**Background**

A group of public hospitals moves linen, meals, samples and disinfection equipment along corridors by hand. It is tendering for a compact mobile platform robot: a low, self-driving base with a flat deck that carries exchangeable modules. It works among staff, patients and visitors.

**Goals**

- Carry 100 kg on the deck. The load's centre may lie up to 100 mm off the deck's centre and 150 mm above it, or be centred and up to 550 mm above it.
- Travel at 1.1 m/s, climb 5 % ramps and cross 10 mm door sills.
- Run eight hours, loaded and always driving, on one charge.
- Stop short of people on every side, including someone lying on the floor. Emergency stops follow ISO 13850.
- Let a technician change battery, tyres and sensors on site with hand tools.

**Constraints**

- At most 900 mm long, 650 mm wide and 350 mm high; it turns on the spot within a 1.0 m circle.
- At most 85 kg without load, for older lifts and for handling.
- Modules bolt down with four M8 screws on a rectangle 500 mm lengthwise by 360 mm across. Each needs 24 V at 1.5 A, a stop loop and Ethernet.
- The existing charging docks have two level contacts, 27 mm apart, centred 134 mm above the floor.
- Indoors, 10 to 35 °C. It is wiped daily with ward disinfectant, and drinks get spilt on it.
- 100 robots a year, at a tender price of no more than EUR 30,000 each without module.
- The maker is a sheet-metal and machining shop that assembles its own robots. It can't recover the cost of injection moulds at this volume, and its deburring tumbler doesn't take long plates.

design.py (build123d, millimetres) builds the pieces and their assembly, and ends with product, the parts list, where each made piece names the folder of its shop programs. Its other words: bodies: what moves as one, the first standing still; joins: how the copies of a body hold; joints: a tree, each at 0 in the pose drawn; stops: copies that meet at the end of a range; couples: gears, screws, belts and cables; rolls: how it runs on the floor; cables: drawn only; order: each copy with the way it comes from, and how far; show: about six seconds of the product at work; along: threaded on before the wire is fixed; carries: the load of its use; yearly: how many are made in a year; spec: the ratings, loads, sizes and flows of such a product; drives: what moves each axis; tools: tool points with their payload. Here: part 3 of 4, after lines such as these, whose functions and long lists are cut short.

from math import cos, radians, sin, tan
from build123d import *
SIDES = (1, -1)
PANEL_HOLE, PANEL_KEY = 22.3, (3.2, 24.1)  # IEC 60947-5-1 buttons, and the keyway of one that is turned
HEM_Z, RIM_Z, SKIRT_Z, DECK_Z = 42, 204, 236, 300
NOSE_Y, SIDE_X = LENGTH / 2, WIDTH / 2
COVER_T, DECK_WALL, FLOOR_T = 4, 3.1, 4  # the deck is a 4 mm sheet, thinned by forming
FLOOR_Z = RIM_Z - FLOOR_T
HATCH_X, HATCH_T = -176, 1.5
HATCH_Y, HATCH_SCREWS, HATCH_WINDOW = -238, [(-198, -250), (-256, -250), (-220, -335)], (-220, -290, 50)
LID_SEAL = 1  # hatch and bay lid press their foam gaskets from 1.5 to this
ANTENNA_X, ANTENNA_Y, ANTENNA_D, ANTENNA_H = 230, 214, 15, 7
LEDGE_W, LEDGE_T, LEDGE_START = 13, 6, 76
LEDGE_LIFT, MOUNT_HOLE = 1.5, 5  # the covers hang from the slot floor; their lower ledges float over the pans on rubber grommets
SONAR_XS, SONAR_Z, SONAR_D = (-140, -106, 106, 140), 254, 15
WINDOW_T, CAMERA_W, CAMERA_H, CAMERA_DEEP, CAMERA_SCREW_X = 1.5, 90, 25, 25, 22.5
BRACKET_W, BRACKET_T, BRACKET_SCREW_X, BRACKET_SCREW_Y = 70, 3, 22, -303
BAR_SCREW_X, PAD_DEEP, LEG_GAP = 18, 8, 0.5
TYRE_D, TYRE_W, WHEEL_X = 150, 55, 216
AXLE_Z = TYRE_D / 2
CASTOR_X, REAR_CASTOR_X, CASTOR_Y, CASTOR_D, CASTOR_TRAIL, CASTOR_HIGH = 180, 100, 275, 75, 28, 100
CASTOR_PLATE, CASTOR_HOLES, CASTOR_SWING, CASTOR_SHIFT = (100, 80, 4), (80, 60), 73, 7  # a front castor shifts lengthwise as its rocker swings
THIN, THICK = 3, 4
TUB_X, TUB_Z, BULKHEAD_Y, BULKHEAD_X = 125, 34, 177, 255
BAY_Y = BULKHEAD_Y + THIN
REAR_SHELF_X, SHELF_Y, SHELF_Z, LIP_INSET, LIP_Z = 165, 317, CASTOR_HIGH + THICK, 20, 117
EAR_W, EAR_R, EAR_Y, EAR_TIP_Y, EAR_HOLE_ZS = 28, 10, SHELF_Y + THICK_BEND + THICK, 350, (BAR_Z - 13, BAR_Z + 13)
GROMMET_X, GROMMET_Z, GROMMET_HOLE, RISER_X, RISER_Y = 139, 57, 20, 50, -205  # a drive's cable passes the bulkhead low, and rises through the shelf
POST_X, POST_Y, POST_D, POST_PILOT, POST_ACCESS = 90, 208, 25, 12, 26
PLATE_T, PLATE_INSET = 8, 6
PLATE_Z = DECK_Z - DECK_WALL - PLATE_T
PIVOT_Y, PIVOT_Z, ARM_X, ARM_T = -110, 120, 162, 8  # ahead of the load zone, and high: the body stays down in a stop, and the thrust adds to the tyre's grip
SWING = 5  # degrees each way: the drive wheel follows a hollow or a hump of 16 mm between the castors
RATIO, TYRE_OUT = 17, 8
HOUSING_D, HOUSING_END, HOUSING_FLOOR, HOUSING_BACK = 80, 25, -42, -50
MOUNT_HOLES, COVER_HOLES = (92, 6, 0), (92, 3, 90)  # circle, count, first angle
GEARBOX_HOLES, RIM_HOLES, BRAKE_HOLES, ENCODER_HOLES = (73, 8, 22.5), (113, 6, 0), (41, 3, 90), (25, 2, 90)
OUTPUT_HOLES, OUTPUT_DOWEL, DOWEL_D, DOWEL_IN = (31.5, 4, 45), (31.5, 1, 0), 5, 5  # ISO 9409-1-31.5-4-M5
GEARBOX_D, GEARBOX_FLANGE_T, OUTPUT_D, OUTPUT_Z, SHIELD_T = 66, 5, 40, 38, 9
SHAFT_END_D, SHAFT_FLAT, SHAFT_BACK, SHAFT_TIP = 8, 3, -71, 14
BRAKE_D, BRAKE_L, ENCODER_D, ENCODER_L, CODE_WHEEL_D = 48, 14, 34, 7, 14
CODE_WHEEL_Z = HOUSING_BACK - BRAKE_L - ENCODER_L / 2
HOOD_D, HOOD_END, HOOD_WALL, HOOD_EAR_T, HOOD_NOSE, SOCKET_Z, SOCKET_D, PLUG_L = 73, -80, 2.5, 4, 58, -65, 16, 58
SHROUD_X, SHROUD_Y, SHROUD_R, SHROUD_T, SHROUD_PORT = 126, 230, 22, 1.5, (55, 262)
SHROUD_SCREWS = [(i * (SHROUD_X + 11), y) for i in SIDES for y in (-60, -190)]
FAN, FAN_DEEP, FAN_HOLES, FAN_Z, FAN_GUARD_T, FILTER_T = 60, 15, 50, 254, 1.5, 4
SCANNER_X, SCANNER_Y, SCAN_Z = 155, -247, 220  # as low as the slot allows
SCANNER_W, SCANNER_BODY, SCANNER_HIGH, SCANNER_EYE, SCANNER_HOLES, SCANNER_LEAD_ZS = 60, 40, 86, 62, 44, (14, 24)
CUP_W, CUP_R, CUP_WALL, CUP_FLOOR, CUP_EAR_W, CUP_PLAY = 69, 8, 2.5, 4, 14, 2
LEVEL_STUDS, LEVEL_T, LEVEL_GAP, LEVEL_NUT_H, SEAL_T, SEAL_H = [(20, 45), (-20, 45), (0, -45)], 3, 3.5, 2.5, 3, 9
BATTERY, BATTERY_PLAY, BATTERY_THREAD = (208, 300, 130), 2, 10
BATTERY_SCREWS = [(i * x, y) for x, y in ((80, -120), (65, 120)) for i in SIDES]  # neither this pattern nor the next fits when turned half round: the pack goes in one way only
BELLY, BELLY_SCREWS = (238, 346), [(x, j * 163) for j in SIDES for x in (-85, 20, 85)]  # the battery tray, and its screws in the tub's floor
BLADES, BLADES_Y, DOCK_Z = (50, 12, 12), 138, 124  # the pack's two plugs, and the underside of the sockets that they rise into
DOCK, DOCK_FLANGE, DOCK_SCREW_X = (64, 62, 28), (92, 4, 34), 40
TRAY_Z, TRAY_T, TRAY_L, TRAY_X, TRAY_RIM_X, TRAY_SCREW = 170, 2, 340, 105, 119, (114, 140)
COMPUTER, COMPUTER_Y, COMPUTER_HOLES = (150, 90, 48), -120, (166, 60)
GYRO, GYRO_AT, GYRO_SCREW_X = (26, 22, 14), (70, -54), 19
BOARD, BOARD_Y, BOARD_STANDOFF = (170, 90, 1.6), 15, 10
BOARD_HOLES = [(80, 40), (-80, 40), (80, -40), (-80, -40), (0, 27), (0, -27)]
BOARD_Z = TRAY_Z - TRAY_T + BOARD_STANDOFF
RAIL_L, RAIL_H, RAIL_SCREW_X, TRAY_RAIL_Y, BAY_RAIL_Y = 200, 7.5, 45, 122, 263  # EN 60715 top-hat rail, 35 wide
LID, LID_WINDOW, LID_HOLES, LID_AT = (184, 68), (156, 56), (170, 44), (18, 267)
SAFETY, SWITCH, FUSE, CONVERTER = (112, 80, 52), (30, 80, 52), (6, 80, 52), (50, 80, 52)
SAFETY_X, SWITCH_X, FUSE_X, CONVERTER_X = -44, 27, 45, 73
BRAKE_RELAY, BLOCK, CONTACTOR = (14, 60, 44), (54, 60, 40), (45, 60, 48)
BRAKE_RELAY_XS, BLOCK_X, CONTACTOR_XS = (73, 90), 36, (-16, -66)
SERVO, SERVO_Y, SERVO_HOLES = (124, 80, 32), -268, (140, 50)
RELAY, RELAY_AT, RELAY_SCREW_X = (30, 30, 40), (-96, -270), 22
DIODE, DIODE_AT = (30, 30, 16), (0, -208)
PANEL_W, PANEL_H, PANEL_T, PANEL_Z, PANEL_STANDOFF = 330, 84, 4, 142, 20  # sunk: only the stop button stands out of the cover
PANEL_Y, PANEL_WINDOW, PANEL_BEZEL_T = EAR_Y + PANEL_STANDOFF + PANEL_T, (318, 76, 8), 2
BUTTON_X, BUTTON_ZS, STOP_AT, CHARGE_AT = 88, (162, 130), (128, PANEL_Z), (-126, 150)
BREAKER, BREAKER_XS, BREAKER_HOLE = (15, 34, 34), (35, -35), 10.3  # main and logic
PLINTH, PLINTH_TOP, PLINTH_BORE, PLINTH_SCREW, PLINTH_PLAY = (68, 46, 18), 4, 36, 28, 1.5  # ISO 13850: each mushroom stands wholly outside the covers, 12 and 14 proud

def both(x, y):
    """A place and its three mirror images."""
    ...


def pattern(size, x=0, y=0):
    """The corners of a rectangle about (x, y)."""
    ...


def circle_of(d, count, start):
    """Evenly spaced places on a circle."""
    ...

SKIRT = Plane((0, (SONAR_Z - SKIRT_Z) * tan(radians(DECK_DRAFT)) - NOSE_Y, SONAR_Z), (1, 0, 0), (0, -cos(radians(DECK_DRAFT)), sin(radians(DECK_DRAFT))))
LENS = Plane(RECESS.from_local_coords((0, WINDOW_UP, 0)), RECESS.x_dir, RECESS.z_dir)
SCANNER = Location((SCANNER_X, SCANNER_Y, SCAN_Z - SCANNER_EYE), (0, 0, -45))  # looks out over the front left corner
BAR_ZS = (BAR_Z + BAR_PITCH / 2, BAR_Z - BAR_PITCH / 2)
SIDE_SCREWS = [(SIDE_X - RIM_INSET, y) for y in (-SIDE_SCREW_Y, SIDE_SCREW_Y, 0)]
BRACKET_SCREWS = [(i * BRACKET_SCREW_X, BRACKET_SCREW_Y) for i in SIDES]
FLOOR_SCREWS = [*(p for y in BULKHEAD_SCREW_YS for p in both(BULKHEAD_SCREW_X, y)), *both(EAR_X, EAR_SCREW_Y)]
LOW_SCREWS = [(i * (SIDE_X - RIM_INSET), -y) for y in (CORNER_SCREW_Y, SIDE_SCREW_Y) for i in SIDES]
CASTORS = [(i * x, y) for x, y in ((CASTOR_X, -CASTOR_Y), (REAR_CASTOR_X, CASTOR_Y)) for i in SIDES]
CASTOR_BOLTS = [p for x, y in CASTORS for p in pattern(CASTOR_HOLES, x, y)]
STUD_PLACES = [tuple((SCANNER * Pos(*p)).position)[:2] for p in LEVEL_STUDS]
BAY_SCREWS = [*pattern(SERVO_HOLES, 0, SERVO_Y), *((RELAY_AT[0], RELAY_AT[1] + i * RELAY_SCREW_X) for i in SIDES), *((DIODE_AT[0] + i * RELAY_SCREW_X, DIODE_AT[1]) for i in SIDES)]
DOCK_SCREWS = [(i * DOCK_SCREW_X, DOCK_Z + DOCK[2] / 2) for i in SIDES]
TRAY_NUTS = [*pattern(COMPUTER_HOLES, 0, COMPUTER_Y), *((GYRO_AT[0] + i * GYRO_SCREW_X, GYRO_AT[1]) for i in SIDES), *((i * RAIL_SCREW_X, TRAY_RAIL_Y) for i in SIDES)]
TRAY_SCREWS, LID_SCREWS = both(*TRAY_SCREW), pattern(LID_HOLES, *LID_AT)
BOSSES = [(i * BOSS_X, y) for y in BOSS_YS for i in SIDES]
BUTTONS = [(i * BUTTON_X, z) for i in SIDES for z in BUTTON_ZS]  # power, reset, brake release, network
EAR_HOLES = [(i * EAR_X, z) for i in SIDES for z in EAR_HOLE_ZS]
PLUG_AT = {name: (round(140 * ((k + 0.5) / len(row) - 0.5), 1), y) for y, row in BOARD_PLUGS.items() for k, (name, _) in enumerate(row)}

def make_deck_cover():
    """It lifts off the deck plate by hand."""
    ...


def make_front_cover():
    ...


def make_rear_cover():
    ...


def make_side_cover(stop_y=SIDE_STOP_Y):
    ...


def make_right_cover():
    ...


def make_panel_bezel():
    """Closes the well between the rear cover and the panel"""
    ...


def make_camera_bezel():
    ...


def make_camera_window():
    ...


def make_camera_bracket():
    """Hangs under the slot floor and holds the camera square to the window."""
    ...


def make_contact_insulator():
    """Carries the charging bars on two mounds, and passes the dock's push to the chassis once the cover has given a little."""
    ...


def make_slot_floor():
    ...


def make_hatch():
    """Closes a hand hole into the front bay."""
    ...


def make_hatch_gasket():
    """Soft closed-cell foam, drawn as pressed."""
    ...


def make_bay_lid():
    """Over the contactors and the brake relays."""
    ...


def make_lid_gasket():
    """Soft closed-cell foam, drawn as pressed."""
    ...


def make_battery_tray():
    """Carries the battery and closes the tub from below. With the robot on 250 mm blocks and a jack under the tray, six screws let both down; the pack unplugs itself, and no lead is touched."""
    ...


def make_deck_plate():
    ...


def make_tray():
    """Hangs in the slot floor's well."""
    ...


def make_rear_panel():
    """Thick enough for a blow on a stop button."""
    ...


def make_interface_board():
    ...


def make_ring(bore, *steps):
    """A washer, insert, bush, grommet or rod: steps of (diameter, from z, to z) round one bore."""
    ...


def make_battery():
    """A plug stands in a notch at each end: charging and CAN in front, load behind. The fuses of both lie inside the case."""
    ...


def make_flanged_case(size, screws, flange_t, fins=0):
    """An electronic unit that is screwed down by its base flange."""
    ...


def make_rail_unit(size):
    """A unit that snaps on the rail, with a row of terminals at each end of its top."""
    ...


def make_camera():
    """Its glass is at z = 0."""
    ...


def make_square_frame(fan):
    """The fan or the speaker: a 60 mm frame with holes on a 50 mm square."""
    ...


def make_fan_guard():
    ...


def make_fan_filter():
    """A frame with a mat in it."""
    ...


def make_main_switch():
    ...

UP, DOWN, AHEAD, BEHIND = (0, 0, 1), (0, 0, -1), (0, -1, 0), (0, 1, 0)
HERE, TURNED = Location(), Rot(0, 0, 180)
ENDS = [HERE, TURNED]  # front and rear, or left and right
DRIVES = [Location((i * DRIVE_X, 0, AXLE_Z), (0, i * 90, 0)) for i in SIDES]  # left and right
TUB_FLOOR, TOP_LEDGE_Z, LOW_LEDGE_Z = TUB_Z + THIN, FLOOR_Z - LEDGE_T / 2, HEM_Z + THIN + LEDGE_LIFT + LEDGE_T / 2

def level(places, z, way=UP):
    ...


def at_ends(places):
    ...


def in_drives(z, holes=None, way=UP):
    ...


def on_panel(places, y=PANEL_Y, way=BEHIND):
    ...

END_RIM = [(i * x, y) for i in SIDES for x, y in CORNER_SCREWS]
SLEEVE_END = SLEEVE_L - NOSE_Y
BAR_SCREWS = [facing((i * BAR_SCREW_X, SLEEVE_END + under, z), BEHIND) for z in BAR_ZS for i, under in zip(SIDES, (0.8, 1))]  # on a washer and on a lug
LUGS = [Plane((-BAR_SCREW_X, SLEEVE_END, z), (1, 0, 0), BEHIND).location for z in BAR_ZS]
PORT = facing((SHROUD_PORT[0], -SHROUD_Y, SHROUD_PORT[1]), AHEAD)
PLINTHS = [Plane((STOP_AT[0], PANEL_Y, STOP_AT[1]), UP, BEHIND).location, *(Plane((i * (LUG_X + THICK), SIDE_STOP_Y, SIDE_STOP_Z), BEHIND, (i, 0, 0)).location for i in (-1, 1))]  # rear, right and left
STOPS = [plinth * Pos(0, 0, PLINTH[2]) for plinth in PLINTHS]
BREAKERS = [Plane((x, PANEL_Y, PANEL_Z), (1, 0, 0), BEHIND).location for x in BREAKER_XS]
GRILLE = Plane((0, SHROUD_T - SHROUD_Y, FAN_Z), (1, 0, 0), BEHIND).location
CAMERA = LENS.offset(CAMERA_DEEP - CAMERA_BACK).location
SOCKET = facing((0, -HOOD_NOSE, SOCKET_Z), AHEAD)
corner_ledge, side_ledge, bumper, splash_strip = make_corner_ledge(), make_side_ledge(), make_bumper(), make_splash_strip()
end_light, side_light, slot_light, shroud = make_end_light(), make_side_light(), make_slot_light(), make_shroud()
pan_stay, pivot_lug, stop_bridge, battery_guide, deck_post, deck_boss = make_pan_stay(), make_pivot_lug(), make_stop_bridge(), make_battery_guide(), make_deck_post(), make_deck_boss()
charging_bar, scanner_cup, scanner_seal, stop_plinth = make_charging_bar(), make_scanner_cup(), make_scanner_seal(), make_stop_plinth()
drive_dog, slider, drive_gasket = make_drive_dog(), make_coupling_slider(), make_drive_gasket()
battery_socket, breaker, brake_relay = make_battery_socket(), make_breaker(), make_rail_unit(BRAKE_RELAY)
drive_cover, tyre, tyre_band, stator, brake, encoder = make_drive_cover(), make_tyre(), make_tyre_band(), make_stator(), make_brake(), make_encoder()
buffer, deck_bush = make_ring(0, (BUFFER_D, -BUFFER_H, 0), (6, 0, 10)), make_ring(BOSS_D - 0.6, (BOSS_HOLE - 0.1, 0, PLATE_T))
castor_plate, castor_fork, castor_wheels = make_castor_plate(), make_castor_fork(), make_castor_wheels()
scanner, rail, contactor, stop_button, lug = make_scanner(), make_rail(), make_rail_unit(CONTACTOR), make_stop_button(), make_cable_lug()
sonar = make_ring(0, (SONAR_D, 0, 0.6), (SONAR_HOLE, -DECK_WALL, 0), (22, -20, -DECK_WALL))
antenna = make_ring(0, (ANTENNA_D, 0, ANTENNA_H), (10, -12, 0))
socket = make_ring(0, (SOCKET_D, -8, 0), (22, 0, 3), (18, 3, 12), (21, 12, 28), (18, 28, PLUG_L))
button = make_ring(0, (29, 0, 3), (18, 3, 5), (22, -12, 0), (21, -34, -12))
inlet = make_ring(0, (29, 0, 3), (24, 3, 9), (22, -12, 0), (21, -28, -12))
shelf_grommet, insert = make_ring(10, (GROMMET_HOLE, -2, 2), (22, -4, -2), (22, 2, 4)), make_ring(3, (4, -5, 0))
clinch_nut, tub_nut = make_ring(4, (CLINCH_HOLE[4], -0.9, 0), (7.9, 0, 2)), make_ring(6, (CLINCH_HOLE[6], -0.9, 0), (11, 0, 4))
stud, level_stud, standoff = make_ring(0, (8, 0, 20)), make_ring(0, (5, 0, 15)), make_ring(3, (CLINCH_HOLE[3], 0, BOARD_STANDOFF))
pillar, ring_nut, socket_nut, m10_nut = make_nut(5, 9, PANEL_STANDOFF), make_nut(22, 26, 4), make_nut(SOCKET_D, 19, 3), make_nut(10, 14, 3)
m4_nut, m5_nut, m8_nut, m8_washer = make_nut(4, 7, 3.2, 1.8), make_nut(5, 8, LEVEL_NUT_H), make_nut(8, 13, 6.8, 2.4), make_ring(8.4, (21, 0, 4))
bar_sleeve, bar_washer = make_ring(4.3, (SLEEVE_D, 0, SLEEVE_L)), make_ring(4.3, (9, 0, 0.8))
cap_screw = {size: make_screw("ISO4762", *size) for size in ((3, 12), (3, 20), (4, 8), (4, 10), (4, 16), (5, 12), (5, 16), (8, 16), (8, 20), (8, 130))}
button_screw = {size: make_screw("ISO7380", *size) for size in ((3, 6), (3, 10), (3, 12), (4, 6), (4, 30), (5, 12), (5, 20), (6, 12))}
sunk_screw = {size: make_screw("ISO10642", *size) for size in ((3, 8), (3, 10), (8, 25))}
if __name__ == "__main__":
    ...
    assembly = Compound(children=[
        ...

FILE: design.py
        *[place * cap_screw[3, 12] for place in in_drives(HOUSING_BACK - BRAKE_L - ENCODER_L, ENCODER_HOLES, DOWN)],  # Encoder screw
        *[drive * drive_cover for drive in DRIVES],  # Drive cover
        *[drive * drive_gasket for drive in DRIVES],  # Drive gasket
        *[place * cap_screw[4, 10] for place in in_drives(HOUSING_BACK - HOOD_EAR_T, COVER_HOLES, DOWN)],  # Drive cover screw
        *[drive * SOCKET * socket for drive in DRIVES],  # Drive socket
        *[drive * SOCKET * Pos(0, 0, -HOOD_WALL - 3) * socket_nut for drive in DRIVES],  # Socket nut
        *[Pos(x, y) * castor_plate for x, y in CASTORS],  # Castor plate
        *[Pos(x, y) * castor_fork for x, y in CASTORS],  # Castor fork
        *[Location((x, y + CASTOR_TRAIL, CASTOR_D / 2), (0, 90, 0)) * castor_wheels for x, y in CASTORS],  # Castor wheel
        *[place * cap_screw[8, 16] for place in level(CASTOR_BOLTS[:8], CASTOR_HIGH - CASTOR_PLATE[2], DOWN)],  # Castor bolt
        *[place * stud for place in level(CASTOR_BOLTS[8:], SHELF_Z, DOWN)],  # Castor stud
        *[place * m8_nut for place in level(CASTOR_BOLTS[8:], CASTOR_HIGH - CASTOR_PLATE[2], DOWN)],  # Castor nut
        HERE * make_contact_insulator(),  # Contact insulator-1
        *[Pos(0, -NOSE_Y, z) * charging_bar for z in BAR_ZS],  # Charging bar
        *[place * bar_sleeve for place in on_panel([(i * BAR_SCREW_X, z) for z in BAR_ZS for i in SIDES], -NOSE_Y)],  # Bar sleeve
        *[place * bar_washer for place in on_panel([(BAR_SCREW_X, z) for z in BAR_ZS], SLEEVE_END)],  # Bar washer
        *[place * lug for place in LUGS],  # Cable lug
        *[place * cap_screw[4, 16] for place in BAR_SCREWS],  # Bar screw
        *[place * cap_screw[5, 12] for place in on_panel(EAR_HOLES, EAR_Y - THICK, AHEAD)],  # Ear screw
        *[place * pillar for place in on_panel(EAR_HOLES, EAR_Y)],  # Panel pillar
        HERE * make_rear_panel(),  # Rear panel-1
        *[place * button_screw[5, 12] for place in on_panel(EAR_HOLES)],  # Panel screw
        *[place * button for place in on_panel(BUTTONS[:3])],  # Push button
        *[place * inlet for place in on_panel(BUTTONS[3:])],  # Network socket
        *[place * inlet for place in on_panel([CHARGE_AT])],  # Charging socket
        *[place * stop_button for place in STOPS],  # Stop button
        *[place * stop_plinth for place in PLINTHS],  # Stop plinth
        *[place * Pos(i * PLINTH_SCREW, 0, PLINTH_TOP) * cap_screw[4, 8] for place in PLINTHS for i in SIDES],  # Plinth screw
        BREAKERS[0] * breaker,  # Main breaker-1
        BREAKERS[1] * breaker,  # Logic breaker-1
        *[place * m10_nut for place in BREAKERS],  # Breaker nut
        Plane((0, PANEL_Y, PANEL_Z), (1, 0, 0), BEHIND).location * make_main_switch(),  # Main switch-1
        *[place * ring_nut for place in on_panel([*BUTTONS, CHARGE_AT], PANEL_Y - PANEL_T, AHEAD) + on_panel([(0, PANEL_Z)])],  # Ring nut
        *[place * Pos(0, 0, -wall) * Rot(180, 0, 0) * ring_nut for place, wall in (*((stop, PLINTH_TOP) for stop in STOPS), (TURNED * PORT, SHROUD_T))],  # Ring nut
        Pos(0, 0, TUB_Z) * make_battery(),  # Battery-1
        HERE * make_battery_tray(),  # Battery tray-1
        *[place * button_screw[6, 12] for place in level(BATTERY_SCREWS + BELLY_SCREWS, TUB_Z - THIN, DOWN)],  # Battery screw
        *[end * battery_socket for end in ENDS],  # Battery socket
        *[place * cap_screw[4, 8] for place in at_ends(on_panel(DOCK_SCREWS, -BAY_Y - DOCK_FLANGE[1], AHEAD))],  # Socket screw
        *[place * rail for place in (Pos(0, BAY_RAIL_Y, SHELF_Z), Pos(0, TRAY_RAIL_Y, TRAY_Z))],  # Rail
        *[Pos(i * RAIL_SCREW_X, y, z + 1) * button_screw[4, 6] for y, z in ((BAY_RAIL_Y, SHELF_Z), (TRAY_RAIL_Y, TRAY_Z)) for i in SIDES],  # Rail screw
        *[Pos(x, BAY_RAIL_Y, SHELF_Z) * brake_relay for x in BRAKE_RELAY_XS],  # Brake relay
        Pos(BLOCK_X, BAY_RAIL_Y, SHELF_Z) * make_rail_unit(BLOCK),  # Distribution block-1
        *[Pos(x, BAY_RAIL_Y, SHELF_Z) * contactor for x in CONTACTOR_XS],  # Contactor
        Pos(0, SERVO_Y, SHELF_Z) * make_flanged_case(SERVO, pattern(SERVO_HOLES), 4),  # Servo drive-1
        Pos(*RELAY_AT, SHELF_Z) * Rot(0, 0, 90) * make_flanged_case(RELAY, [(i * RELAY_SCREW_X, 0) for i in SIDES], 4),  # Charging relay-1
        Pos(*DIODE_AT, SHELF_Z) * make_flanged_case(DIODE, [(i * RELAY_SCREW_X, 0) for i in SIDES], 4),  # Charging diode-1
        *[place * cap_screw[4, 8] for place in level(BAY_SCREWS, SHELF_Z + 4)],  # Bay screw
        *[place * level_stud for place in at_ends(level(STUD_PLACES, FLOOR_Z))],  # Levelling screw
        *[place * m5_nut for z in (LEVEL_GAP - LEVEL_NUT_H, LEVEL_GAP + LEVEL_T) for place in at_ends(level(STUD_PLACES, RIM_Z + z))],  # Levelling nut
        *[end * SCANNER * Pos(0, 0, RIM_Z - FLOOR_T / 2 - SCAN_Z + SCANNER_EYE) * scanner_seal for end in ENDS],  # Scanner seal
        *[end * SCANNER * scanner_cup for end in ENDS],  # Scanner cup
        *[end * SCANNER * scanner for end in ENDS],  # Scanner

        *[end * SCANNER * place * button_screw[3, 10] for end in ENDS for place in level(pattern((SCANNER_HOLES, SCANNER_HOLES)), -CUP_FLOOR, DOWN)],  # Scanner screw
        HERE * make_tray(),  # Tray-1
        *[place * button_screw[4, 6] for place in level(TRAY_SCREWS, RIM_Z + TRAY_T)],  # Tray screw
        *[place * clinch_nut for place in level(TRAY_NUTS, TRAY_Z - TRAY_T, DOWN)],  # Unit nut
        *[Pos(x, BOARD_Y + y, TRAY_Z - TRAY_T) * standoff for x, y in BOARD_HOLES],  # Board standoff
        Pos(0, BOARD_Y, BOARD_Z) * make_interface_board(),  # Interface board-1
        *[Pos(x, BOARD_Y + y, BOARD_Z + BOARD[2]) * button_screw[3, 6] for x, y in BOARD_HOLES],  # Board screw
        Pos(0, COMPUTER_Y, TRAY_Z) * make_flanged_case(COMPUTER, pattern(COMPUTER_HOLES), 2, fins=15),  # Computer-1
        Pos(*GYRO_AT, TRAY_Z) * make_flanged_case(GYRO, [(i * GYRO_SCREW_X, 0) for i in SIDES], 2),  # Gyroscope-1
        *[place * button_screw[4, 6] for place in level(TRAY_NUTS[:6], TRAY_Z + 2)],  # Unit screw
        Pos(SAFETY_X, TRAY_RAIL_Y, TRAY_Z) * make_rail_unit(SAFETY),  # Safety controller-1
        Pos(SWITCH_X, TRAY_RAIL_Y, TRAY_Z) * make_rail_unit(SWITCH),  # Network switch-1
        Pos(FUSE_X, TRAY_RAIL_Y, TRAY_Z) * make_rail_unit(FUSE),  # Module fuse-1
        Pos(CONVERTER_X, TRAY_RAIL_Y, TRAY_Z) * make_rail_unit(CONVERTER),  # Converter-1
        HERE * make_slot_floor(),  # Slot floor-1
        *[place * sunk_screw[3, 8] for place in level(FLOOR_SCREWS + BRACKET_SCREWS, RIM_Z)],  # Floor screw
        HERE * make_camera_bracket(),  # Camera bracket-1
        CAMERA * make_camera(),  # Camera-1
        *[CAMERA * place * button_screw[3, 6] for place in level([(i * CAMERA_SCREW_X, 0) for i in SIDES], -CAMERA_DEEP - BRACKET_T, DOWN)],  # Camera screw
        Pos(*LID_AT, RIM_Z) * make_lid_gasket(),  # Lid gasket-1
        Pos(*LID_AT, RIM_Z + LID_SEAL) * make_bay_lid(),  # Bay lid-1
        *[place * button_screw[3, 6] for place in level(LID_SCREWS, RIM_Z + LID_SEAL + HATCH_T)],  # Lid screw
        HERE * make_hatch_gasket(),  # Hatch gasket-1
        HERE * make_hatch(),  # Hatch-1
        *[place * button_screw[3, 6] for place in level(HATCH_SCREWS, RIM_Z + LID_SEAL + HATCH_T)],  # Hatch screw
        *[end * Pos(ANTENNA_X, ANTENNA_Y, RIM_Z) * antenna for end in ENDS],  # Antenna
        *[end * Pos(ANTENNA_X, ANTENNA_Y, FLOOR_Z - 3) * m10_nut for end in ENDS],  # Antenna nut
        *[end * shroud for end in ENDS],  # Shroud
        *[end * slot_light for end in ENDS],  # Slot light
        *[end * splash_strip for end in ENDS],  # Splash strip
        PORT * make_ring(14, (26, 0, 2), (PANEL_HOLE, -SHROUD_T, 0), (26, -SHROUD_T - 2, -SHROUD_T)),  # Shroud grommet-1
        TURNED * PORT * inlet,  # Module socket-1
        *[place * button_screw[4, 6] for place in at_ends(level(SHROUD_SCREWS, RIM_Z + SHROUD_T))],  # Shroud screw
        GRILLE * make_square_frame(fan=False),  # Speaker-1
        TURNED * GRILLE * make_square_frame(fan=True),  # Fan-1
        TURNED * GRILLE * Pos(0, 0, FAN_DEEP) * make_fan_guard(),  # Fan guard-1
        TURNED * GRILLE * Pos(0, 0, -SHROUD_T) * make_fan_filter(),  # Fan filter-1
        *[end * GRILLE * place * button_screw[4, 30] for end, mat in zip(ENDS, (0, FILTER_T)) for place in level(pattern((FAN_HOLES, FAN_HOLES)), -SHROUD_T - mat, DOWN)],  # Grille screw
        *[end * GRILLE * place * m4_nut for end, guard in zip(ENDS, (0, FAN_GUARD_T)) for place in level(pattern((FAN_HOLES, FAN_HOLES)), FAN_DEEP + guard)],  # Grille nut
        HERE * make_front_cover(),  # Front cover-1
        TURNED * make_rear_cover(),  # Rear cover-1
        TURNED * make_panel_bezel(),  # Panel bezel-1
        HERE * make_side_cover(),  # Side cover-1
        TURNED * make_right_cover(),  # Right cover-1
        *[end * Pos(0, 0, z) * Rot(0, over, 0) * corner_ledge for end in ENDS for z in (TOP_LEDGE_Z, LOW_LEDGE_Z) for over in (0, 180)],  # Corner ledge
        *[end * Pos(0, 0, z) * side_ledge for end in ENDS for z in (TOP_LEDGE_Z, LOW_LEDGE_Z)],  # Side ledge
        *[place * insert for place in at_ends(level(END_RIM, FLOOR_Z) + level(LOW_SCREWS[:2], LOW_LEDGE_Z - LEDGE_T / 2, DOWN))],  # Corner insert
        *[place * sunk_screw[3, 10] for place in at_ends(level(END_RIM + SIDE_SCREWS, RIM_Z))],  # Upper cover screw
        *[place * button_screw[3, 12] for place in at_ends(level(LOW_SCREWS, HEM_Z - LEDGE_LIFT, DOWN))],  # Lower cover screw
        HERE * make_camera_bezel(),  # Camera bezel-1
        LENS.offset(-WINDOW_T).location * make_camera_window(),  # Camera window-1
        *[end * bumper for end in ENDS],  # Bumper
        *[end * end_light for end in ENDS],  # End light
        *[end * side_light for end in ENDS],  # Side light
        HERE * make_deck_cover(),  # Deck cover-1
        Pos(0, 0, PLATE_Z) * make_deck_plate(),  # Deck plate-1
        *[place * deck_post for place in level(both(POST_X, POST_Y), SHELF_Z)],  # Deck post
        *[place * sunk_screw[8, 25] for place in level(both(POST_X, POST_Y), PLATE_Z + PLATE_T)],  # Deck screw
        *[place * m8_washer for place in level(both(POST_X, POST_Y), CASTOR_HIGH, DOWN)],  # Post washer
        *[place * cap_screw[8, 20] for place in level(both(POST_X, POST_Y), CASTOR_HIGH - 4, DOWN)],  # Post bolt
        *[place * deck_boss for place in level(BOSSES, PLATE_Z + PLATE_T)],  # Deck boss
        *[place * deck_bush for place in level(BOSSES, PLATE_Z)],  # Deck bush
        *[SKIRT.location * Pos(x, 0) * sonar for x in SONAR_XS],  # Ultrasonic head
    ])


# The product


def each(name, first, last=None):
    """The names of the copies 1 to first, or first to last."""
    return [f"{name}-{k}" for k in (range(1, first + 1) if last is None else range(first, last + 1))]


def share(name, count, k):
    """The k-th lot of count copies."""
    return each(name, count * (k - 1) + 1, count * k)


def made(name, material, finish):
    return {name: {"folder": name.lower().replace(" ", "_"), "material": material, "finish": finish}}


def thread(d, pitch, start, end, male=False, at=(0, 0)):
    return {"male": male, "d": d, "pitch": pitch, "from": [*at, start], "to": [*at, end]}


def unit(name, finish, grams, *threads, material=None):
    return {"bought": name, "finish": finish, "grams": grams, **({"threads": list(threads)} if threads else {}), **({"material": material} if material else {})}


def put(copies, way=None, travel=None):
    return {"put": [copies] if isinstance(copies, str) else copies, **({"from": list(way), "travel": travel} if way else {})}


def group(name, *steps):
    return {"group": name, "steps": list(steps)}


WHITE, FRAME_PAINT, GLOW = "white paint", "dark grey paint", "#2ff0f0 plastic"
GEARBOX = "planetary gearbox, two stages 17:1, 66 mm, flange output, 30 N m"
MOTOR = "frameless brushless motor 64 x 29, 24 V 200 W, 0.75 N m, 2400 rpm"
BRAKE = "spring-applied brake 48 mm, 24 V 6 W, 0.6 N m"
ENCODER = "safety kit encoder 34 mm, magnetic, sine and cosine, SIL 2, 5 V"
CASTOR = "twin-wheel swivel castor 75 mm, plate 100 x 80, 100 kg"
TYRE = "polyurethane tyre 150 x 55 on a flanged steel rim, bore 126"
RING_BEARING, SMALL_BEARING = "ball bearing 6816-2RS C3, 80 x 100 x 10", "ball bearing 6900-2Z C3, 10 x 22 x 6"
PANEL_THREAD = thread(22, 1, 0, -12, male=True)

pieces = {
    **made("Deck cover", "ABS", WHITE), **made("Front cover", "ABS", WHITE), **made("Rear cover", "ABS", WHITE), **made("Side cover", "ABS", WHITE), **made("Right cover", "ABS", WHITE),
    **made("Corner ledge", "ABS", "white plastic"), **made("Side ledge", "aluminium 6061-T6", "aluminium"), **made("Deck boss", "ABS", "white plastic"),
    **made("Camera bezel", "PA12", WHITE), **made("Camera window", "acrylic", "#4a4c50 plastic"), **made("Camera bracket", "aluminium 5052-H32", "aluminium"),
    **made("Contact insulator", "PA12", WHITE), **made("Panel bezel", "PA12", WHITE), **made("Charging bar", "copper", "silver"),
    **made("Slot floor", "aluminium 5052-H32", WHITE), **made("Hatch", "aluminium 5052-H32", WHITE), **made("Shroud", "aluminium 5052-H32", WHITE), **made("Bay lid", "aluminium 5052-H32", WHITE),
    **made("Tub", "mild steel S235", FRAME_PAINT), **made("Bulkhead", "structural steel S355", FRAME_PAINT), **made("Shelf", "structural steel S355", FRAME_PAINT),
    **made("Rear bulkhead", "structural steel S355", FRAME_PAINT), **made("Rear shelf", "structural steel S355", FRAME_PAINT),
    **made("Pan", "mild steel S235", FRAME_PAINT), **made("Rear pan", "mild steel S235", FRAME_PAINT), **made("Pan stay", "mild steel S235", FRAME_PAINT),
    **made("Pivot lug", "mild steel S235", FRAME_PAINT), **made("Stop bridge", "mild steel S235", FRAME_PAINT), **made("Battery guide", "mild steel S235", FRAME_PAINT),
    **made("Battery tray", "mild steel S235", FRAME_PAINT), **made("Stop plinth", "PA12", "yellow paint"), **made("Drive gasket", "foam", "black rubber"),
    **made("Hatch gasket", "foam", "black rubber"), **made("Lid gasket", "foam", "black rubber"),
    **made("Drive dog", "steel C45", "steel"), **made("Coupling slider", "phosphor bronze", "bronze"),
    **made("Deck post", "aluminium 6061-T6", "aluminium"), **made("Deck plate", "aluminium 6061-T6", "aluminium"),
    **made("Tray", "aluminium 5052-H32", "aluminium"), **made("Scanner cup", "PA12", "white plastic"), **made("Rear panel", "aluminium 6061-T6", "light grey paint"),
    **made("Swing arm", "mild steel S235", FRAME_PAINT), **made("Pivot tube", "mild steel S235", FRAME_PAINT), **made("Castor pad", "mild steel S235", FRAME_PAINT),
    **made("Pivot pin", "hardened shaft steel", "steel"), **made("Pivot collar", "free-cutting steel 11SMnPb30", "blackened steel"),
    **made("Motor housing", "aluminium 6061-T6", "aluminium"), **made("Bearing shield", "aluminium 6061-T6", "aluminium"),
    **made("Wheel hub", "aluminium 6061-T6", "black anodised aluminium"), **made("Hub cap", "aluminium 6061-T6", "black anodised aluminium"),
    **made("Rotor shaft", "alloy steel 42CrMo4", "steel"), **made("Drive cover", "PA12", "black plastic"), **made("Interface board", "FR4", "green plastic"),
    "Stator": unit(MOTOR, "copper", 330), "Rotor": unit(MOTOR, "steel", 150),
    "Gearbox case": unit(GEARBOX, "steel", 400), "Gearbox sun": unit(GEARBOX, "steel", 15),
    "Gearbox output": unit(GEARBOX, "steel", 380, *[thread(5, 0.8, OUTPUT_Z, OUTPUT_Z - 9, at=p) for p in circle_of(*OUTPUT_HOLES)]),
    "Brake": unit(BRAKE, "blackened steel", 140, *[thread(3, 0.5, HOUSING_BACK - BRAKE_L, HOUSING_BACK - BRAKE_L + 6.5, at=p) for p in circle_of(*ENCODER_HOLES)]),
    "Brake disc": unit(BRAKE, "steel", 15), "Encoder": unit(ENCODER, "black plastic", 12),
    "Encoder wheel": unit(ENCODER, "steel", 4, {"male": False, "d": 3, "pitch": 0.5, "from": [CODE_WHEEL_D / 2, 0, CODE_WHEEL_Z], "to": [SHAFT_FLAT, 0, CODE_WHEEL_Z]}),
    "Rotor bearing inner ring": unit(SMALL_BEARING, "steel", 3), "Rotor bearing outer ring": unit(SMALL_BEARING, "steel", 7),
    "Wave washer": {**unit("bearing preload wave washer 21.6 x 17.5 x 0.25, three waves, free height 2.5, 30 N at 1.5", "blackened steel", 0.3, material="spring steel"), "flexible": True},
    "Bearing shim": unit("laminated shim ring 85 x 80.2, sold 2.5 thick, peeled to 0.05 of end play", "steel", 7),
    "Wheel bearing inner ring": unit(RING_BEARING, "steel", 55), "Wheel bearing outer ring": unit(RING_BEARING, "steel", 95),
    "Tyre": unit(TYRE, "black rubber", 290), "Tyre band": unit(TYRE, "black paint", 480),
    "Drive socket": unit("keyed hybrid socket with plug M16, 3 x 20 A and 9 signals", "black plastic", 70, thread(SOCKET_D, 1, 0, -8, male=True)),
    "Socket nut": unit("lock nut M16 x 1", "nickel", 3, thread(SOCKET_D, 1, 0, 3)),
    "Pivot bush": unit("flanged PTFE-lined bush 16 x 18 x 17", "bronze", 8),
    "Buffer": unit("rubber buffer 25 x 15 with stud M6 x 10", "black rubber", 16, thread(6, 1, 0, 10, male=True), material="rubber NR"),
    "Post washer": unit("heavy washer DIN 7349 M8", "zinc steel", 9), "Deck bush": unit("rubber bush 18 x 11.4 x 8", "black rubber", 1.5, material="rubber EPDM"),
    "Cover grommet": unit("rubber grommet 3 x 5 x 3", "black rubber", 0.2, material="rubber EPDM"), "Shroud grommet": unit("rubber grommet 14 x 22 x 1.5", "black rubber", 2, material="rubber EPDM"),
    "Scanner seal": unit("closed-cell foam tape 3 x 9, self-adhesive", "black rubber", 1, material="foam"),
    "Splash strip": unit("sealing strip 4 x 8, self-adhesive", "black rubber", 22, material="rubber EPDM"),
    "Castor plate": unit(CASTOR, "zinc steel", 380), "Castor fork": unit(CASTOR, "zinc steel", 340), "Castor wheel": unit(CASTOR, "dark grey rubber", 240),
    "Drive grommet": unit("rubber grommet 10 x 20 x 3", "black rubber", 2, material="rubber EPDM"), "Feed grommet": unit("rubber grommet 6 x 14 x 3", "black rubber", 1, material="rubber EPDM"),
    "Shelf grommet": unit("rubber grommet 10 x 20 x 4", "black rubber", 2, material="rubber EPDM"),
    "Bumper": unit("pressure-sensitive safety edge 16 x 15, self-adhesive, two channels", "black rubber", 210, material="rubber EPDM"),
    "End light": unit("LED light strip with diffuser 12 mm, 24 V 3 W, self-adhesive", GLOW, 18), "Side light": unit("LED light strip with diffuser 12 mm, 24 V 2 W, self-adhesive", GLOW, 10),
    "Slot light": unit("LED light strip with diffuser 8 mm, 24 V 4 W, self-adhesive", GLOW, 16),
    "Ultrasonic head": unit("ultrasonic range sensor 15 mm in rubber sleeve, 5 V, trigger and echo", "dark grey rubber", 12),
    "Camera": unit("depth camera 90 x 25 x 25, USB 3, 5 V 3 W", "dark grey plastic", 72, *[thread(3, 0.5, -CAMERA_DEEP, 4.5 - CAMERA_DEEP, at=(i * CAMERA_SCREW_X, 0)) for i in SIDES]),
    "Scanner": unit("safety laser scanner 270 degrees, switched fields, Ethernet, leads with M12 plugs, 24 V 4 W", "black plastic", 250, *[thread(3, 0.5, 0, 7, at=p) for p in pattern((SCANNER_HOLES, SCANNER_HOLES))]),
    "Antenna": unit("Wi-Fi button antenna, M10 stud", "light grey plastic", 12, thread(10, 0.75, 0, -12, male=True)),
    **dict.fromkeys(("Antenna nut", "Breaker nut"), unit("lock nut M10 x 0.75", "nickel", 2, thread(10, 0.75, 0, 3))),
    "Battery": unit("LiFePO4 battery pack 25.6 V 60 Ah with BMS protection, thermistors, CAN and blind-mate plugs; built-in fuses, 60 A for the load and 25 A for charging", "#2a4f8f plastic", 13500,
                    *[thread(6, 1, 0, BATTERY_THREAD, at=p) for p in BATTERY_SCREWS]),
    "Battery socket": unit("blind-mate drawer socket, two poles 75 A and four signals, floating 2 mm, touch-proof", "black plastic", 70),
    **{f"{name} breaker": unit(f"panel circuit breaker {amps} A 32 V DC, push to reset", "black plastic", 30, thread(10, 0.75, 0, 6, male=True)) for name, amps in (("Main", 50), ("Logic", 10))},
    "Brake relay": unit("safety relay with force-guided contacts, 6 A, coil 24 V 0.5 W", "yellow plastic", 50),
    "Distribution block": unit("two-pole distribution block 80 A", "light grey plastic", 190), "Charging diode": unit("ideal diode module 60 V 30 A", "black plastic", 40),
    "Contactor": unit("DC contactor 50 A with mirror contact, coil 24 V 3 W", "dark grey plastic", 260), "Charging relay": unit("power relay 40 A, coil 24 V 1.8 W", "black plastic", 60),
    "Main switch": unit("battery master switch 100 A", "red plastic", 140, thread(22, 1, 0, 8, male=True)),
    "Servo drive": unit("two-channel servo drive 24 V, 15 A and 30 A peak each, soft start, logic supply, safe torque off, quick stop, encoder outputs, brake outputs on an isolated supply, CANopen", "black anodised aluminium", 480),
    "Computer": unit("fanless computer 24 V 35 W with Wi-Fi, RS-232 and a 3 W audio amplifier", "black anodised aluminium", 950), "Gyroscope": unit("inertial sensor, USB, 5 V 0.3 W", "orange plastic", 25),
    "Safety controller": unit("modular safety controller 24 V 8 W, 24 inputs, 12 outputs, speed monitor for 2 encoders", "yellow plastic", 520),
    "Network switch": unit("Ethernet switch, 8 ports, 24 V 4 W", "dark grey plastic", 220),
    "Module fuse": unit("electronic fuse for top-hat rail, 6 mm wide, 24 V 1.5 A, current limiting, resets at power-up", "light grey plastic", 30),
    "Converter": unit("DC-DC converter 18-36 V to regulated 24 V, 150 W, remote enable", "light grey plastic", 340), "Rail": unit("top-hat rail EN 60715 35 x 7.5 x 200", "zinc steel", 70),
    "Fan": unit("fan 60 x 15, 24 V 2 W", "black plastic", 45), "Fan guard": unit("wire finger guard 60 mm", "chrome", 8), "Fan filter": unit("fan filter 60 mm with mat", "black plastic", 8),
    "Speaker": unit("speaker 60 mm, 8 ohm 3 W", "black plastic", 80),
    "Stop button": unit("emergency stop button 22 mm, two break contacts, 24 V 3 A", "red plastic", 55, PANEL_THREAD), "Push button": unit("push button 22 mm, two make contacts, 24 V 2 A", "steel", 30, PANEL_THREAD),
    "Network socket": unit("RJ45 panel socket 22 mm with cap", "black plastic", 20, PANEL_THREAD),
    "Charging socket": unit("keyed charging socket 22 mm with cap, two poles 20 A and a pilot contact that breaks first", "black plastic", 30, PANEL_THREAD),
    "Module socket": unit("keyed hybrid socket 22 mm with bridging cap: 24 V 1.5 A, stop loop, Ethernet", "black plastic", 30, PANEL_THREAD),
    "Ring nut": unit("lock nut M22 x 1", "nickel", 5, thread(22, 1, 0, 4)), "Cable lug": unit("right-angle ring cable lug 6 mm2, M4", "copper", 2),
    "Bar sleeve": unit("brass spacer 7 x 4.3 x 9", "brass", 2),
    "Pivot nut": unit("hexagon weld nut DIN 929 M8", "steel", 6, thread(8, 1.25, -0.9, 6.5)),
    "Edge guard": unit("edge protector for 3 mm sheet, 220 long", "black rubber", 5, material="rubber EPDM"),
    "Panel pillar": unit("hexagon spacer M5 x 20", "zinc steel", 8, thread(5, 0.8, 0, PANEL_STANDOFF)),
    **{name: {"bought": size, "finish": "stainless steel"} for name, size in (("Upper cover screw", "ISO10642 M3x10"), ("Floor screw", "ISO10642 M3x8"), ("Hatch screw", "ISO7380 M3x6"))},
    **{name: {"bought": size} for size, names in {
        "ISO4762 M3x12": ["Gearbox screw", "Encoder screw"], "ISO4762 M3x20": ["Brake screw"], "ISO4762 M4x8": ["Bay screw", "Plinth screw", "Socket screw"], "ISO4762 M4x10": ["Drive cover screw"],
        "ISO4762 M4x16": ["Bar screw"], "ISO4762 M5x12": ["Ear screw"], "ISO4762 M5x16": ["Housing screw"], "ISO4762 M8x16": ["Castor bolt"], "ISO4762 M8x20": ["Post bolt"],
        "ISO7380 M3x6": ["Board screw", "Camera screw", "Lid screw"], "ISO7380 M3x10": ["Scanner screw"], "ISO7380 M3x12": ["Lower cover screw"],
        "ISO7380 M4x6": ["Rail screw", "Unit screw", "Shroud screw", "Tray screw"], "ISO7380 M4x30": ["Grille screw"], "ISO7380 M5x12": ["Output screw", "Panel screw"], "ISO7380 M5x20": ["Rim screw"],
        "ISO4762 M8x130": ["Pivot bolt"], "ISO10642 M8x25": ["Deck screw"], "ISO4026 M3x4": ["Set screw"], "ISO2338 5x10": ["Output dowel"],
        "ISO7089 M4": ["Bar washer"], "ISO10511 M4": ["Grille nut"], "ISO4035 M5": ["Levelling nut"], "STUD M5x15": ["Levelling screw"], "INSERT M3x5": ["Corner insert"],
        "CLINCH M4": ["Unit nut"], "STANDOFF M3x10": ["Board standoff"], "STUD M8x20": ["Castor stud"], "ISO7040 M8": ["Castor nut"], "CLINCH M6": ["Tub nut"], "ISO7380 M6x12": ["Battery screw"]}.items() for name in names},
}

# Weld: MAG fillets, and the weld nuts by projection. Glue: solvent between ABS pieces, acrylic for nylon and the window, elastic adhesive for side ledges, charging bars, rubber and the gaskets,
# the strips' and bumpers' own tape, and retaining compound for stator and rotor.
# The wheel bearings drop into the warmed hub, wetted with retaining compound, which still holds them when the hub is hot.
# The bearing shim is drawn as peeled; rings at their narrowest and the bearings' axial play leave it 1.4 to 2.3 to fill.
# Screws of the drives, the suspension and the deck are set in medium thread locker, which isn't listed as a join
# A rocker tilts only where the floor is uneven; a level floor holds it at 0. A positive angle lifts the drive wheel.
bodies, joints, couples, stops, drives, joins = {"frame": []}, [], [], [], [], []
BULKHEADS = ["Bulkhead-1", "Rear bulkhead-1"]
SHELVES, PANS, END_COVERS, SIDE_COVERS = ["Shelf-1", "Rear shelf-1"], ["Pan-1", "Rear pan-1"], ["Front cover-1", "Rear cover-1"], ["Side cover-1", "Right cover-1"]
for k, i, side in ((1, 1, "left"), (2, -1, "right")):
    one = lambda *names: [f"{name}-{k}" for name in names]
    bodies[f"{side} arm"] = [
        *one("Swing arm", "Pivot tube", "Castor pad", "Motor housing", "Stator", "Bearing shield", "Wave washer", "Bearing shim", "Gearbox case", "Brake", "Encoder", "Drive cover", "Drive gasket", "Drive socket", "Socket nut"),
        *[copy for name, count in (("Pivot bush", 2), ("Rotor bearing outer ring", 2), ("Wheel bearing inner ring", 2), ("Gearbox screw", 8), ("Housing screw", 6), ("Brake screw", 3),
                                   ("Encoder screw", 2), ("Drive cover screw", 3)) for copy in share(name, count, k)],
        f"Castor plate-{k}", *share("Castor bolt", 4, k)]
    bodies[f"{side} wheel"] = [*one("Wheel hub", "Tyre band", "Tyre", "Hub cap", "Coupling slider", "Drive dog", "Output dowel", "Gearbox output"),
                               *share("Wheel bearing outer ring", 2, k), *share("Rim screw", 6, k), *share("Output screw", 4, k)]
    bodies[f"{side} rotor"] = [*one("Rotor shaft", "Rotor", "Gearbox sun", "Brake disc", "Encoder wheel", "Set screw"), *share("Rotor bearing inner ring", 2, k)]
    joints += [
        {"name": f"{side} suspension", "type": "hinge", "on": "frame", "moves": f"{side} arm", "at": [i * ARM_X, PIVOT_Y, PIVOT_Z], "axis": [1, 0, 0], "range": [-SWING, SWING], "holds_by": "load"},
        *[{"name": f"{side} {part}", "type": "hinge", "on": f"{side} arm", "moves": f"{side} {part}", "at": [i * WHEEL_X, 0, AXLE_Z], "axis": [1, 0, 0]} for part in ("wheel", "rotor")]]
    couples.append({"follows": f"{side} rotor", "drive": f"{side} wheel", "ratio": RATIO, "between": one("Gearbox sun", "Gearbox output"), "unit": True})
    stops += [{"joint": f"{side} suspension", "at": angle, "between": [f"Swing arm-{k}", copy]} for angle, copy in zip((SWING, -SWING), share("Buffer", 2, k))]
    drives.append({"joint": f"{side} wheel", "by": one("Stator", "Rotor"), "rated": 10.8, "peak": 25.5, "speed": 141 * 6, "brake": True})
    bulkhead_name, shelf_name, pan_name = BULKHEADS[k - 1], SHELVES[k - 1], PANS[k - 1]
    joins += [
        *[[copy, bulkhead_name, "weld"] for copy in ("Tub-1", shelf_name, pan_name, *each("Pivot lug", 2))], *[[f"Pan stay-{k}", copy, "weld"] for copy in (shelf_name, pan_name)],
        *[[copy, "Tub-1", "weld"] for copy in (f"Pivot nut-{k}", *share("Stop bridge", 2, k), *share("Battery guide", 2, k))], *[[copy, f"Pivot lug-{k}", "weld"] for copy in share("Stop bridge", 2, k)],
        [*one("Pivot tube", "Swing arm"), "weld"], [*one("Castor pad", "Swing arm"), "weld"],
        [*one("Stator", "Motor housing"), "glue"], [*one("Rotor", "Rotor shaft"), "glue"], [*one("Output dowel", "Gearbox output"), "press"], [*one("Drive gasket", "Drive cover"), "glue"],
        *[[copy, f"{seat}-{k}", "press"] for name, seat in (("Pivot bush", "Pivot tube"), ("Rotor bearing inner ring", "Rotor shaft"), ("Wheel bearing outer ring", "Wheel hub")) for copy in share(name, 2, k)],
        *[[copy, END_COVERS[k - 1], "glue"] for copy in (*share("Corner ledge", 4, k), *one("Bumper", "End light"))],
        *[[copy, f"Corner ledge-{4 * k - 3 + n}", "press"] for copy, n in zip(share("Corner insert", 8, k), (0, 0, 0, 1, 1, 1, 2, 3))],
        *[[copy, SIDE_COVERS[k - 1], "glue"] for copy in (*share("Side ledge", 2, k), f"Side light-{k}")], [*one("Slot light", "Shroud"), "glue"], [*one("Splash strip", "Shroud"), "glue"],
        [*one("Scanner seal", "Scanner cup"), "glue"], [f"Charging bar-{k}", "Contact insulator-1", "glue"], [f"Edge guard-{k}", bulkhead_name, "glue"],
        [f"Drive grommet-{k}", "Bulkhead-1", "snap"], [f"Shelf grommet-{k}", "Shelf-1", "snap"],
        *[[copy, bulkhead_name, "snap"] for copy in share("Feed grommet", 4, 3 - k)], *[[copy, pan_name, "snap"] for copy in share("Cover grommet", 4, k)]]
for k, ((x, y), carrier) in enumerate(zip(CASTORS, ("left arm", "right arm", "frame", "frame")), 1):
    bodies[f"castor fork {k}"], bodies[f"castor wheel {k}"] = [f"Castor fork-{k}"], [f"Castor wheel-{k}"]
    joints += [{"name": f"castor swivel {k}", "type": "hinge", "on": carrier, "moves": f"castor fork {k}", "at": [x, y, CASTOR_HIGH], "axis": [0, 0, 1]},
               {"name": f"castor wheel {k}", "type": "hinge", "on": f"castor fork {k}", "moves": f"castor wheel {k}", "at": [x, y + CASTOR_TRAIL, CASTOR_D / 2], "axis": [1, 0, 0]}]
BAY_UNITS, TRAY_UNITS = [*each("Brake relay", 2), "Distribution block-1", *each("Contactor", 2)], ["Safety controller-1", "Network switch-1", "Module fuse-1", "Converter-1"]
joins += [
    *[[copy, "Rear shelf-1", "press"] for copy in each("Castor stud", 8)], *[[copy, "Tub-1", "press"] for copy in each("Tub nut", 6)],
    *[[copy, "Tray-1", "press"] for copy in each("Unit nut", 8) + each("Board standoff", 6)], *[[copy, "Slot floor-1", "press"] for copy in each("Levelling screw", 6)],
    *[[copy, "Deck cover-1", "glue"] for copy in each("Deck boss", 6)], *[[copy, "Deck plate-1", "glue"] for copy in each("Deck bush", 6)],
    *[[f"Deck boss-{k}", f"Deck bush-{k}", "press"] for k in range(1, 7)], *[[copy, "Deck cover-1", "snap"] for copy in each("Ultrasonic head", 4)],
    ["Camera bezel-1", "Front cover-1", "glue"], ["Contact insulator-1", "Front cover-1", "glue"], ["Camera window-1", "Camera bezel-1", "glue"], ["Panel bezel-1", "Rear cover-1", "glue"],
    ["Hatch gasket-1", "Hatch-1", "glue"], ["Lid gasket-1", "Bay lid-1", "glue"],
    ["Feed grommet-9", "Tub-1", "snap"], ["Feed grommet-10", "Tub-1", "snap"], ["Shroud grommet-1", "Shroud-1", "snap"], *[[copy, "Rail-1", "snap"] for copy in BAY_UNITS], *[[copy, "Rail-2", "snap"] for copy in TRAY_UNITS]]


def frame_steps(k, i):
    """What is welded on one side of the tub."""
    out, back = (i, 0, 0), (-i, 0, 0)
    return [put([f"Pivot nut-{k}", *share("Battery guide", 2, k)], back, 30), put(share("Stop bridge", 2, k), out, 20), put(f"Pivot lug-{k}", out, 20)]


def drive_steps(k, i):
    """One hub drive is built on the bench and bolted to its rocker; this is lifted against its buffers, and the pin pushed in."""
    out, back = (i, 0, 0), (-i, 0, 0)
    one = lambda *names: [f"{name}-{k}" for name in names]
    rings = lambda name, n: [f"{name} bearing {ring} ring-{2 * k - 2 + n}" for ring in ("inner", "outer")]
    return [
        group(f"drive {k}",
              group(f"arm {k}", put(one("Pivot tube")), put(one("Swing arm"), out, 90), put(one("Castor pad"), DOWN, 20),
                    put(f"Pivot bush-{2 * k - 1}", out, 30), put(f"Pivot bush-{2 * k}", back, 30)),
              put(one("Motor housing")), put(rings("Rotor", 1), out, 90), put(one("Stator"), out, 80),
              group(f"rotor {k}", put(one("Rotor shaft")), put(one("Rotor"), out, 60), put(rings("Rotor", 2), out, 30)), put(f"@rotor {k}", out, 110),
              put(one("Wave washer"), out, 40), put(one("Bearing shield"), out, 50),
              group(f"wheel {k}", put(one("Wheel hub")), put(rings("Wheel", 1), back, 20), put(rings("Wheel", 2), out, 30)), put(f"@wheel {k}", out, 70), put(one("Bearing shim"), out, 20),
              put(one("Gearbox case", "Gearbox sun", "Gearbox output"), out, 50), put(share("Gearbox screw", 8, k) + one("Output dowel"), out, 25),
              put(one("Drive dog"), out, 15), put(share("Output screw", 4, k), out, 30), put(one("Coupling slider"), out, 15), put(one("Hub cap"), out, 30),
              put(one("Tyre band", "Tyre"), out, 80), put(share("Rim screw", 6, k), out, 30),
              put(f"@arm {k}", back, 110), put(share("Housing screw", 6, k), back, 40),
              put(one("Brake", "Brake disc"), back, 40), put(share("Brake screw", 3, k), back, 35), put(one("Encoder", "Encoder wheel"), back, 25), put(share("Encoder screw", 2, k), back, 25),
              put(one("Set screw"), (0, 0, -i), 60),
              group(f"hood {k}", put(one("Drive cover")), put(one("Socket nut"), out, 40), put(one("Drive socket"), AHEAD, 25), put(one("Drive gasket"), out, 10)), put(f"@hood {k}", back, 40),
              put(share("Drive cover screw", 3, k), back, 40)),
        put(share("Buffer", 2, k), DOWN, 160), put(f"@drive {k}", DOWN, 200), put(one("Pivot pin"), out, 150), put(one("Pivot collar"), out, 40), put(one("Pivot bolt"), out, 160)]


def stop_steps(k, out):
    """A stop button is fitted to its plinth, and this is screwed on from outside."""
    return [group(f"stop {k}", put(f"Stop plinth-{k}"), put(f"Stop button-{k}", out, 60), put(f"Ring nut-{k + 6}", [-v for v in out], 50)),
            put(f"@stop {k}", out, 40), put(share("Plinth screw", 2, k), out, 40)]


def end_steps(k, j, *extras):
    """An end cover with its ledges, light and bumper."""
    out, inward, inserts = (0, j, 0), (0, -j, 0), share("Corner insert", 8, k)
    return [group(f"end cover {k}", put(END_COVERS[k - 1]), put(share("Corner ledge", 4, k), inward, 170), put(inserts[:6], UP, 15), put(inserts[6:], DOWN, 15),
                  *extras, put([f"Bumper-{k}", f"End light-{k}"], out, 180)), put(f"@end cover {k}", out, 200)]


def side_steps(k, i):
    return [group(f"side cover {k}", put(SIDE_COVERS[k - 1]), put(share("Side ledge", 2, k), (-i, 0, 0), 20), put(f"Side light-{k}", (i, 0, 0), 15)),
            put(f"@side cover {k}", (i, 0, 0), 40)]


def shroud_steps(k, j, before, *behind):
    out, inward = (0, j, 0), (0, -j, 0)
    return [group(f"shroud {k}", put(f"Shroud-{k}"), put(f"Splash strip-{k}", DOWN, 15), put(before, out, 40), *[put(copy, inward, 40) for copy in behind],
                  put(share("Grille screw", 4, k), out, 40), put(share("Grille nut", 4, k), inward, 20), put(f"Slot light-{k}", out, 250)), put(f"@shroud {k}", UP, 100)]


LENS_WAY, SKIRT_WAY = tuple(LENS.z_dir), tuple(SKIRT.z_dir)
order = [  # chassis and rockers are drilled and coated after their last weld, each lead is plugged in as its unit goes in, and the deck plate is the jig for its posts; none is a step here
    put("Tub-1"), *frame_steps(1, 1), *frame_steps(2, -1), put("Bulkhead-1", AHEAD, 100), put("Rear bulkhead-1", BEHIND, 100),
    put("Shelf-1", AHEAD, 30), put("Rear shelf-1", BEHIND, 30), put(each("Pan stay", 2), DOWN, 80), put(PANS, DOWN, 30),
    put(each("Tub nut", 6) + each("Castor stud", 8) + each("Shelf grommet", 2), UP, 25),
    put(each("Cover grommet", 8), DOWN, 25), put(each("Drive grommet", 2) + each("Feed grommet", 4), AHEAD, 15), put(each("Feed grommet", 5, 8), BEHIND, 15),
    put("Feed grommet-9", (1, 0, 0), 15), put("Feed grommet-10", (-1, 0, 0), 15), put(each("Edge guard", 2), UP, 25),
    *[step for k, way in ((1, AHEAD), (2, BEHIND)) for step in (put(f"Battery socket-{k}", way, 60), put(share("Socket screw", 2, k), way, 20))],
    put(each("Deck post", 4), UP, 110), put(each("Post washer", 4), DOWN, 80), put(each("Post bolt", 4), DOWN, 100),
    *stop_steps(2, (-1, 0, 0)), *stop_steps(3, (1, 0, 0)),
    *drive_steps(1, 1), *drive_steps(2, -1),
    *[put([f"Castor {part}-{k}" for part in ("plate", "fork", "wheel")], DOWN, 110) for k in range(1, 5)], put(each("Castor bolt", 8) + each("Castor nut", 8), DOWN, 120),
    put(each("Ear screw", 4), AHEAD, 25), put(each("Panel pillar", 4), BEHIND, 45),
    group("panel", put("Rear panel-1"), put([*each("Push button", 3), "Network socket-1", "Charging socket-1"], BEHIND, 60), put(each("Ring nut", 5), AHEAD, 50),
          put(["Main switch-1", "Main breaker-1", "Logic breaker-1"], AHEAD, 40), put(["Ring nut-6", *each("Breaker nut", 2)], BEHIND, 35), *stop_steps(1, BEHIND)),
    put("@panel", BEHIND, 70), put(each("Panel screw", 4), BEHIND, 25),
    put(["Rail-1", "Servo drive-1", "Charging relay-1", "Charging diode-1"], UP, 110), put(each("Rail screw", 2) + each("Bay screw", 8), UP, 110), put(BAY_UNITS, UP, 110),
    group("tray", put("Tray-1"), put(each("Unit nut", 8) + each("Board standoff", 6), DOWN, 20),
          put(["Interface board-1", "Computer-1", "Gyroscope-1", "Rail-2"], UP, 50), put(each("Board screw", 6) + each("Unit screw", 6) + each("Rail screw", 3, 4), UP, 60),
          *[put(copy, UP, 60) for copy in TRAY_UNITS]),
    group("slot floor", group("camera", put("Camera bracket-1"), put("Camera-1", LENS_WAY, 30), put(each("Camera screw", 2), [-v for v in LENS_WAY], 20)),
          put("Slot floor-1"), put(each("Levelling screw", 6), DOWN, 25), put(each("Levelling nut", 6), UP, 20), put("@camera", DOWN, 20),
          put([*each("Floor screw", 13, 14), *each("Antenna", 2)], UP, 25),
          group("hatch", put("Hatch-1"), put("Hatch gasket-1", DOWN, 10)), put("@hatch", UP, 25), put(each("Hatch screw", 3), UP, 15), put(each("Antenna nut", 2), DOWN, 20)),
    put("@slot floor", UP, 140), put(each("Floor screw", 12), UP, 20), group("bay lid", put("Bay lid-1"), put("Lid gasket-1", DOWN, 10)), put("@bay lid", UP, 100), put(each("Lid screw", 4), UP, 100),
    *[step for k in (1, 2) for step in (group(f"scanner {k}", put(f"Scanner cup-{k}"), put(f"Scanner seal-{k}", DOWN, 60), put(f"Scanner-{k}", UP, 70), put(share("Scanner screw", 4, k), DOWN, 20)), put(f"@scanner {k}", UP, 150))],
    put(each("Levelling nut", 7, 12), UP, 90),
    put("@tray", UP, 130), put(each("Tray screw", 4), UP, 100),
    *shroud_steps(1, -1, "Shroud grommet-1", "Speaker-1"), *shroud_steps(2, 1, ["Module socket-1", "Fan filter-1"], "Ring nut-10", "Fan-1", "Fan guard-1"), put(each("Shroud screw", 8), UP, 100),
    *end_steps(1, -1, group("bezel", put("Camera bezel-1"), put("Camera window-1", LENS_WAY, 20)), put("@bezel", UP, 50), put("Contact insulator-1", BEHIND, 30),
               put(each("Charging bar", 2), AHEAD, 20), put(each("Bar sleeve", 4), BEHIND, 50), put(each("Cable lug", 2) + each("Bar washer", 2), BEHIND, 50), put(each("Bar screw", 4), BEHIND, 60)),
    *end_steps(2, 1, put("Panel bezel-1", AHEAD, 30)), *side_steps(1, 1), *side_steps(2, -1),
    put(each("Upper cover screw", 18), UP, 20), put(each("Lower cover screw", 8), DOWN, 20),
    group("deck plate", put("Deck plate-1"), put(each("Deck bush", 6), UP, 20)), put("@deck plate", UP, 50), put(each("Deck screw", 4), UP, 35),
    group("deck cover", put("Deck cover-1"), put(each("Deck boss", 6), DOWN, 70), put(each("Ultrasonic head", 4), [-v for v in SKIRT_WAY], 20)), put("@deck cover", UP, 80),
    group("battery", put("Battery-1"), put("Battery tray-1", DOWN, 20), put(each("Battery screw", 4), DOWN, 20)), put("@battery", DOWN, 140), put(each("Battery screw", 5, 10), DOWN, 20),
]

# Wiring


def terminal(x, row, size, rail_y=BAY_RAIL_Y, base=SHELF_Z):
    """A terminal on top of a rail unit: in its front row (-1), its rear row (1) or on the raised face between them."""
    return x, rail_y + row * (size[1] / 2 - 8), base + RAIL_H + size[2] + 4 * (abs(row) < 1)


def point(place, *at):
    return tuple(round(v, 2) for v in (place * Pos(*at)).position)


brake_switch = lambda k, row: terminal(BRAKE_RELAY_XS[k], row, BRAKE_RELAY)
breaker_pole = lambda k, deep: (BREAKER_XS[k], PANEL_Y - PANEL_T - deep, PANEL_Z + BREAKER[1] / 2)
block = lambda x, row: terminal(BLOCK_X + x, row, BLOCK)
contactor_pole = lambda k, x, row: terminal(CONTACTOR_XS[k] + x, row, CONTACTOR)
safety = lambda x, row: terminal(SAFETY_X + x, row, SAFETY, TRAY_RAIL_Y, TRAY_Z)
network = lambda x, row: terminal(SWITCH_X + x, row, SWITCH, TRAY_RAIL_Y, TRAY_Z)
fuse = lambda row: terminal(FUSE_X, row, FUSE, TRAY_RAIL_Y, TRAY_Z)
converter = lambda x, row: terminal(CONVERTER_X + x, row, CONVERTER, TRAY_RAIL_Y, TRAY_Z)
battery = lambda x, end: (x, end * (BLADES_Y + 2 - BLADES[1] + DOCK[1]), DOCK_Z + DOCK[2] / 2)
servo = lambda x, y: (x, SERVO_Y + y, SHELF_Z + SERVO[2])
relay = lambda x, y: (RELAY_AT[0] + x, RELAY_AT[1] + y, SHELF_Z + RELAY[2])
diode = lambda x: (DIODE_AT[0] + x, DIODE_AT[1], SHELF_Z + DIODE[2])
computer = lambda x, end: (x, COMPUTER_Y + end * COMPUTER[1] / 2, TRAY_Z + 30)
plug = lambda name: (PLUG_AT[name][0], BOARD_Y + PLUG_AT[name][1], BOARD_Z + BOARD[2])
behind_panel = lambda x, z, deep: (x, PANEL_Y - deep, z)
main_switch = lambda x, deep: (x, PANEL_Y - PANEL_T - deep, PANEL_Z + 22)
module = lambda x, z: (x - SHROUD_PORT[0], SHROUD_Y - 28, SHROUD_PORT[1] + z)
scanner_lead = lambda end, k: point(ENDS[end] * SCANNER, 1.2 - SCANNER_W / 2, 1.2 - SCANNER_W / 2, SCANNER_LEAD_ZS[k])
sonar_back = lambda k: point(SKIRT.location, SONAR_XS[k], 0, -20)
drive_grommet = lambda i: (i * GROMMET_X, -BULKHEAD_Y + 6, GROMMET_Z)


def lead(d, finish, start, end, moves):
    """A cable on the frame. Each move runs along one axis to that coordinate, or to the end's; the bends have a radius of 3.2 diameters."""
    corners = [Vector(start)]
    for move in moves.split():
        to, axis = list(corners[-1]), "xyz".index(move[0])
        to[axis] = float(move[1:]) if move[1:] else end[axis]
        corners.append(Vector(to))
    ways = [(b - a).normalized() for a, b in zip(corners, corners[1:])]
    through = [(corners[0], ways[0])]
    for corner, before, after in zip(corners[1:], ways, ways[1:]):
        through += [(corner - before * 3.2 * d, before), (corner + after * 3.2 * d, after)]
    through.append((corners[-1], ways[-1]))
    return {"d": d, "finish": finish, "through": [["frame", [round(v, 2) for v in at], list(way)] for at, way in through]}


def drive_lead(side, i):
    """From a drive's plug, in one free turn under the rocker that takes up its swing, through bulkhead and shelf to the servo drive."""
    cable, (x, y, z), r = lead(7, ORANGE, drive_grommet(i), servo(i * RISER_X, 18), f"y{RISER_Y} x z160 y z"), point(DRIVES[i < 0] * SOCKET, 0, 0, PLUG_L), 30
    rise = (GROMMET_Z - z) / 4
    turn = [((r, -r), (i, 0, -0.15)), ((2 * r, 0), (0, 1, -0.15)), ((r - 2, r), (-i, 0, -0.15)), ((GROMMET_X - abs(x), 0), AHEAD)]
    cable["through"][:0] = [[f"{side} arm", [x, y, z], list(AHEAD)],
                            *([f"{side} arm" if k < 3 else "frame", [x + i * u, y + v, z + k * rise], list(way)] for k, ((u, v), way) in enumerate(turn, 1))]
    return cable
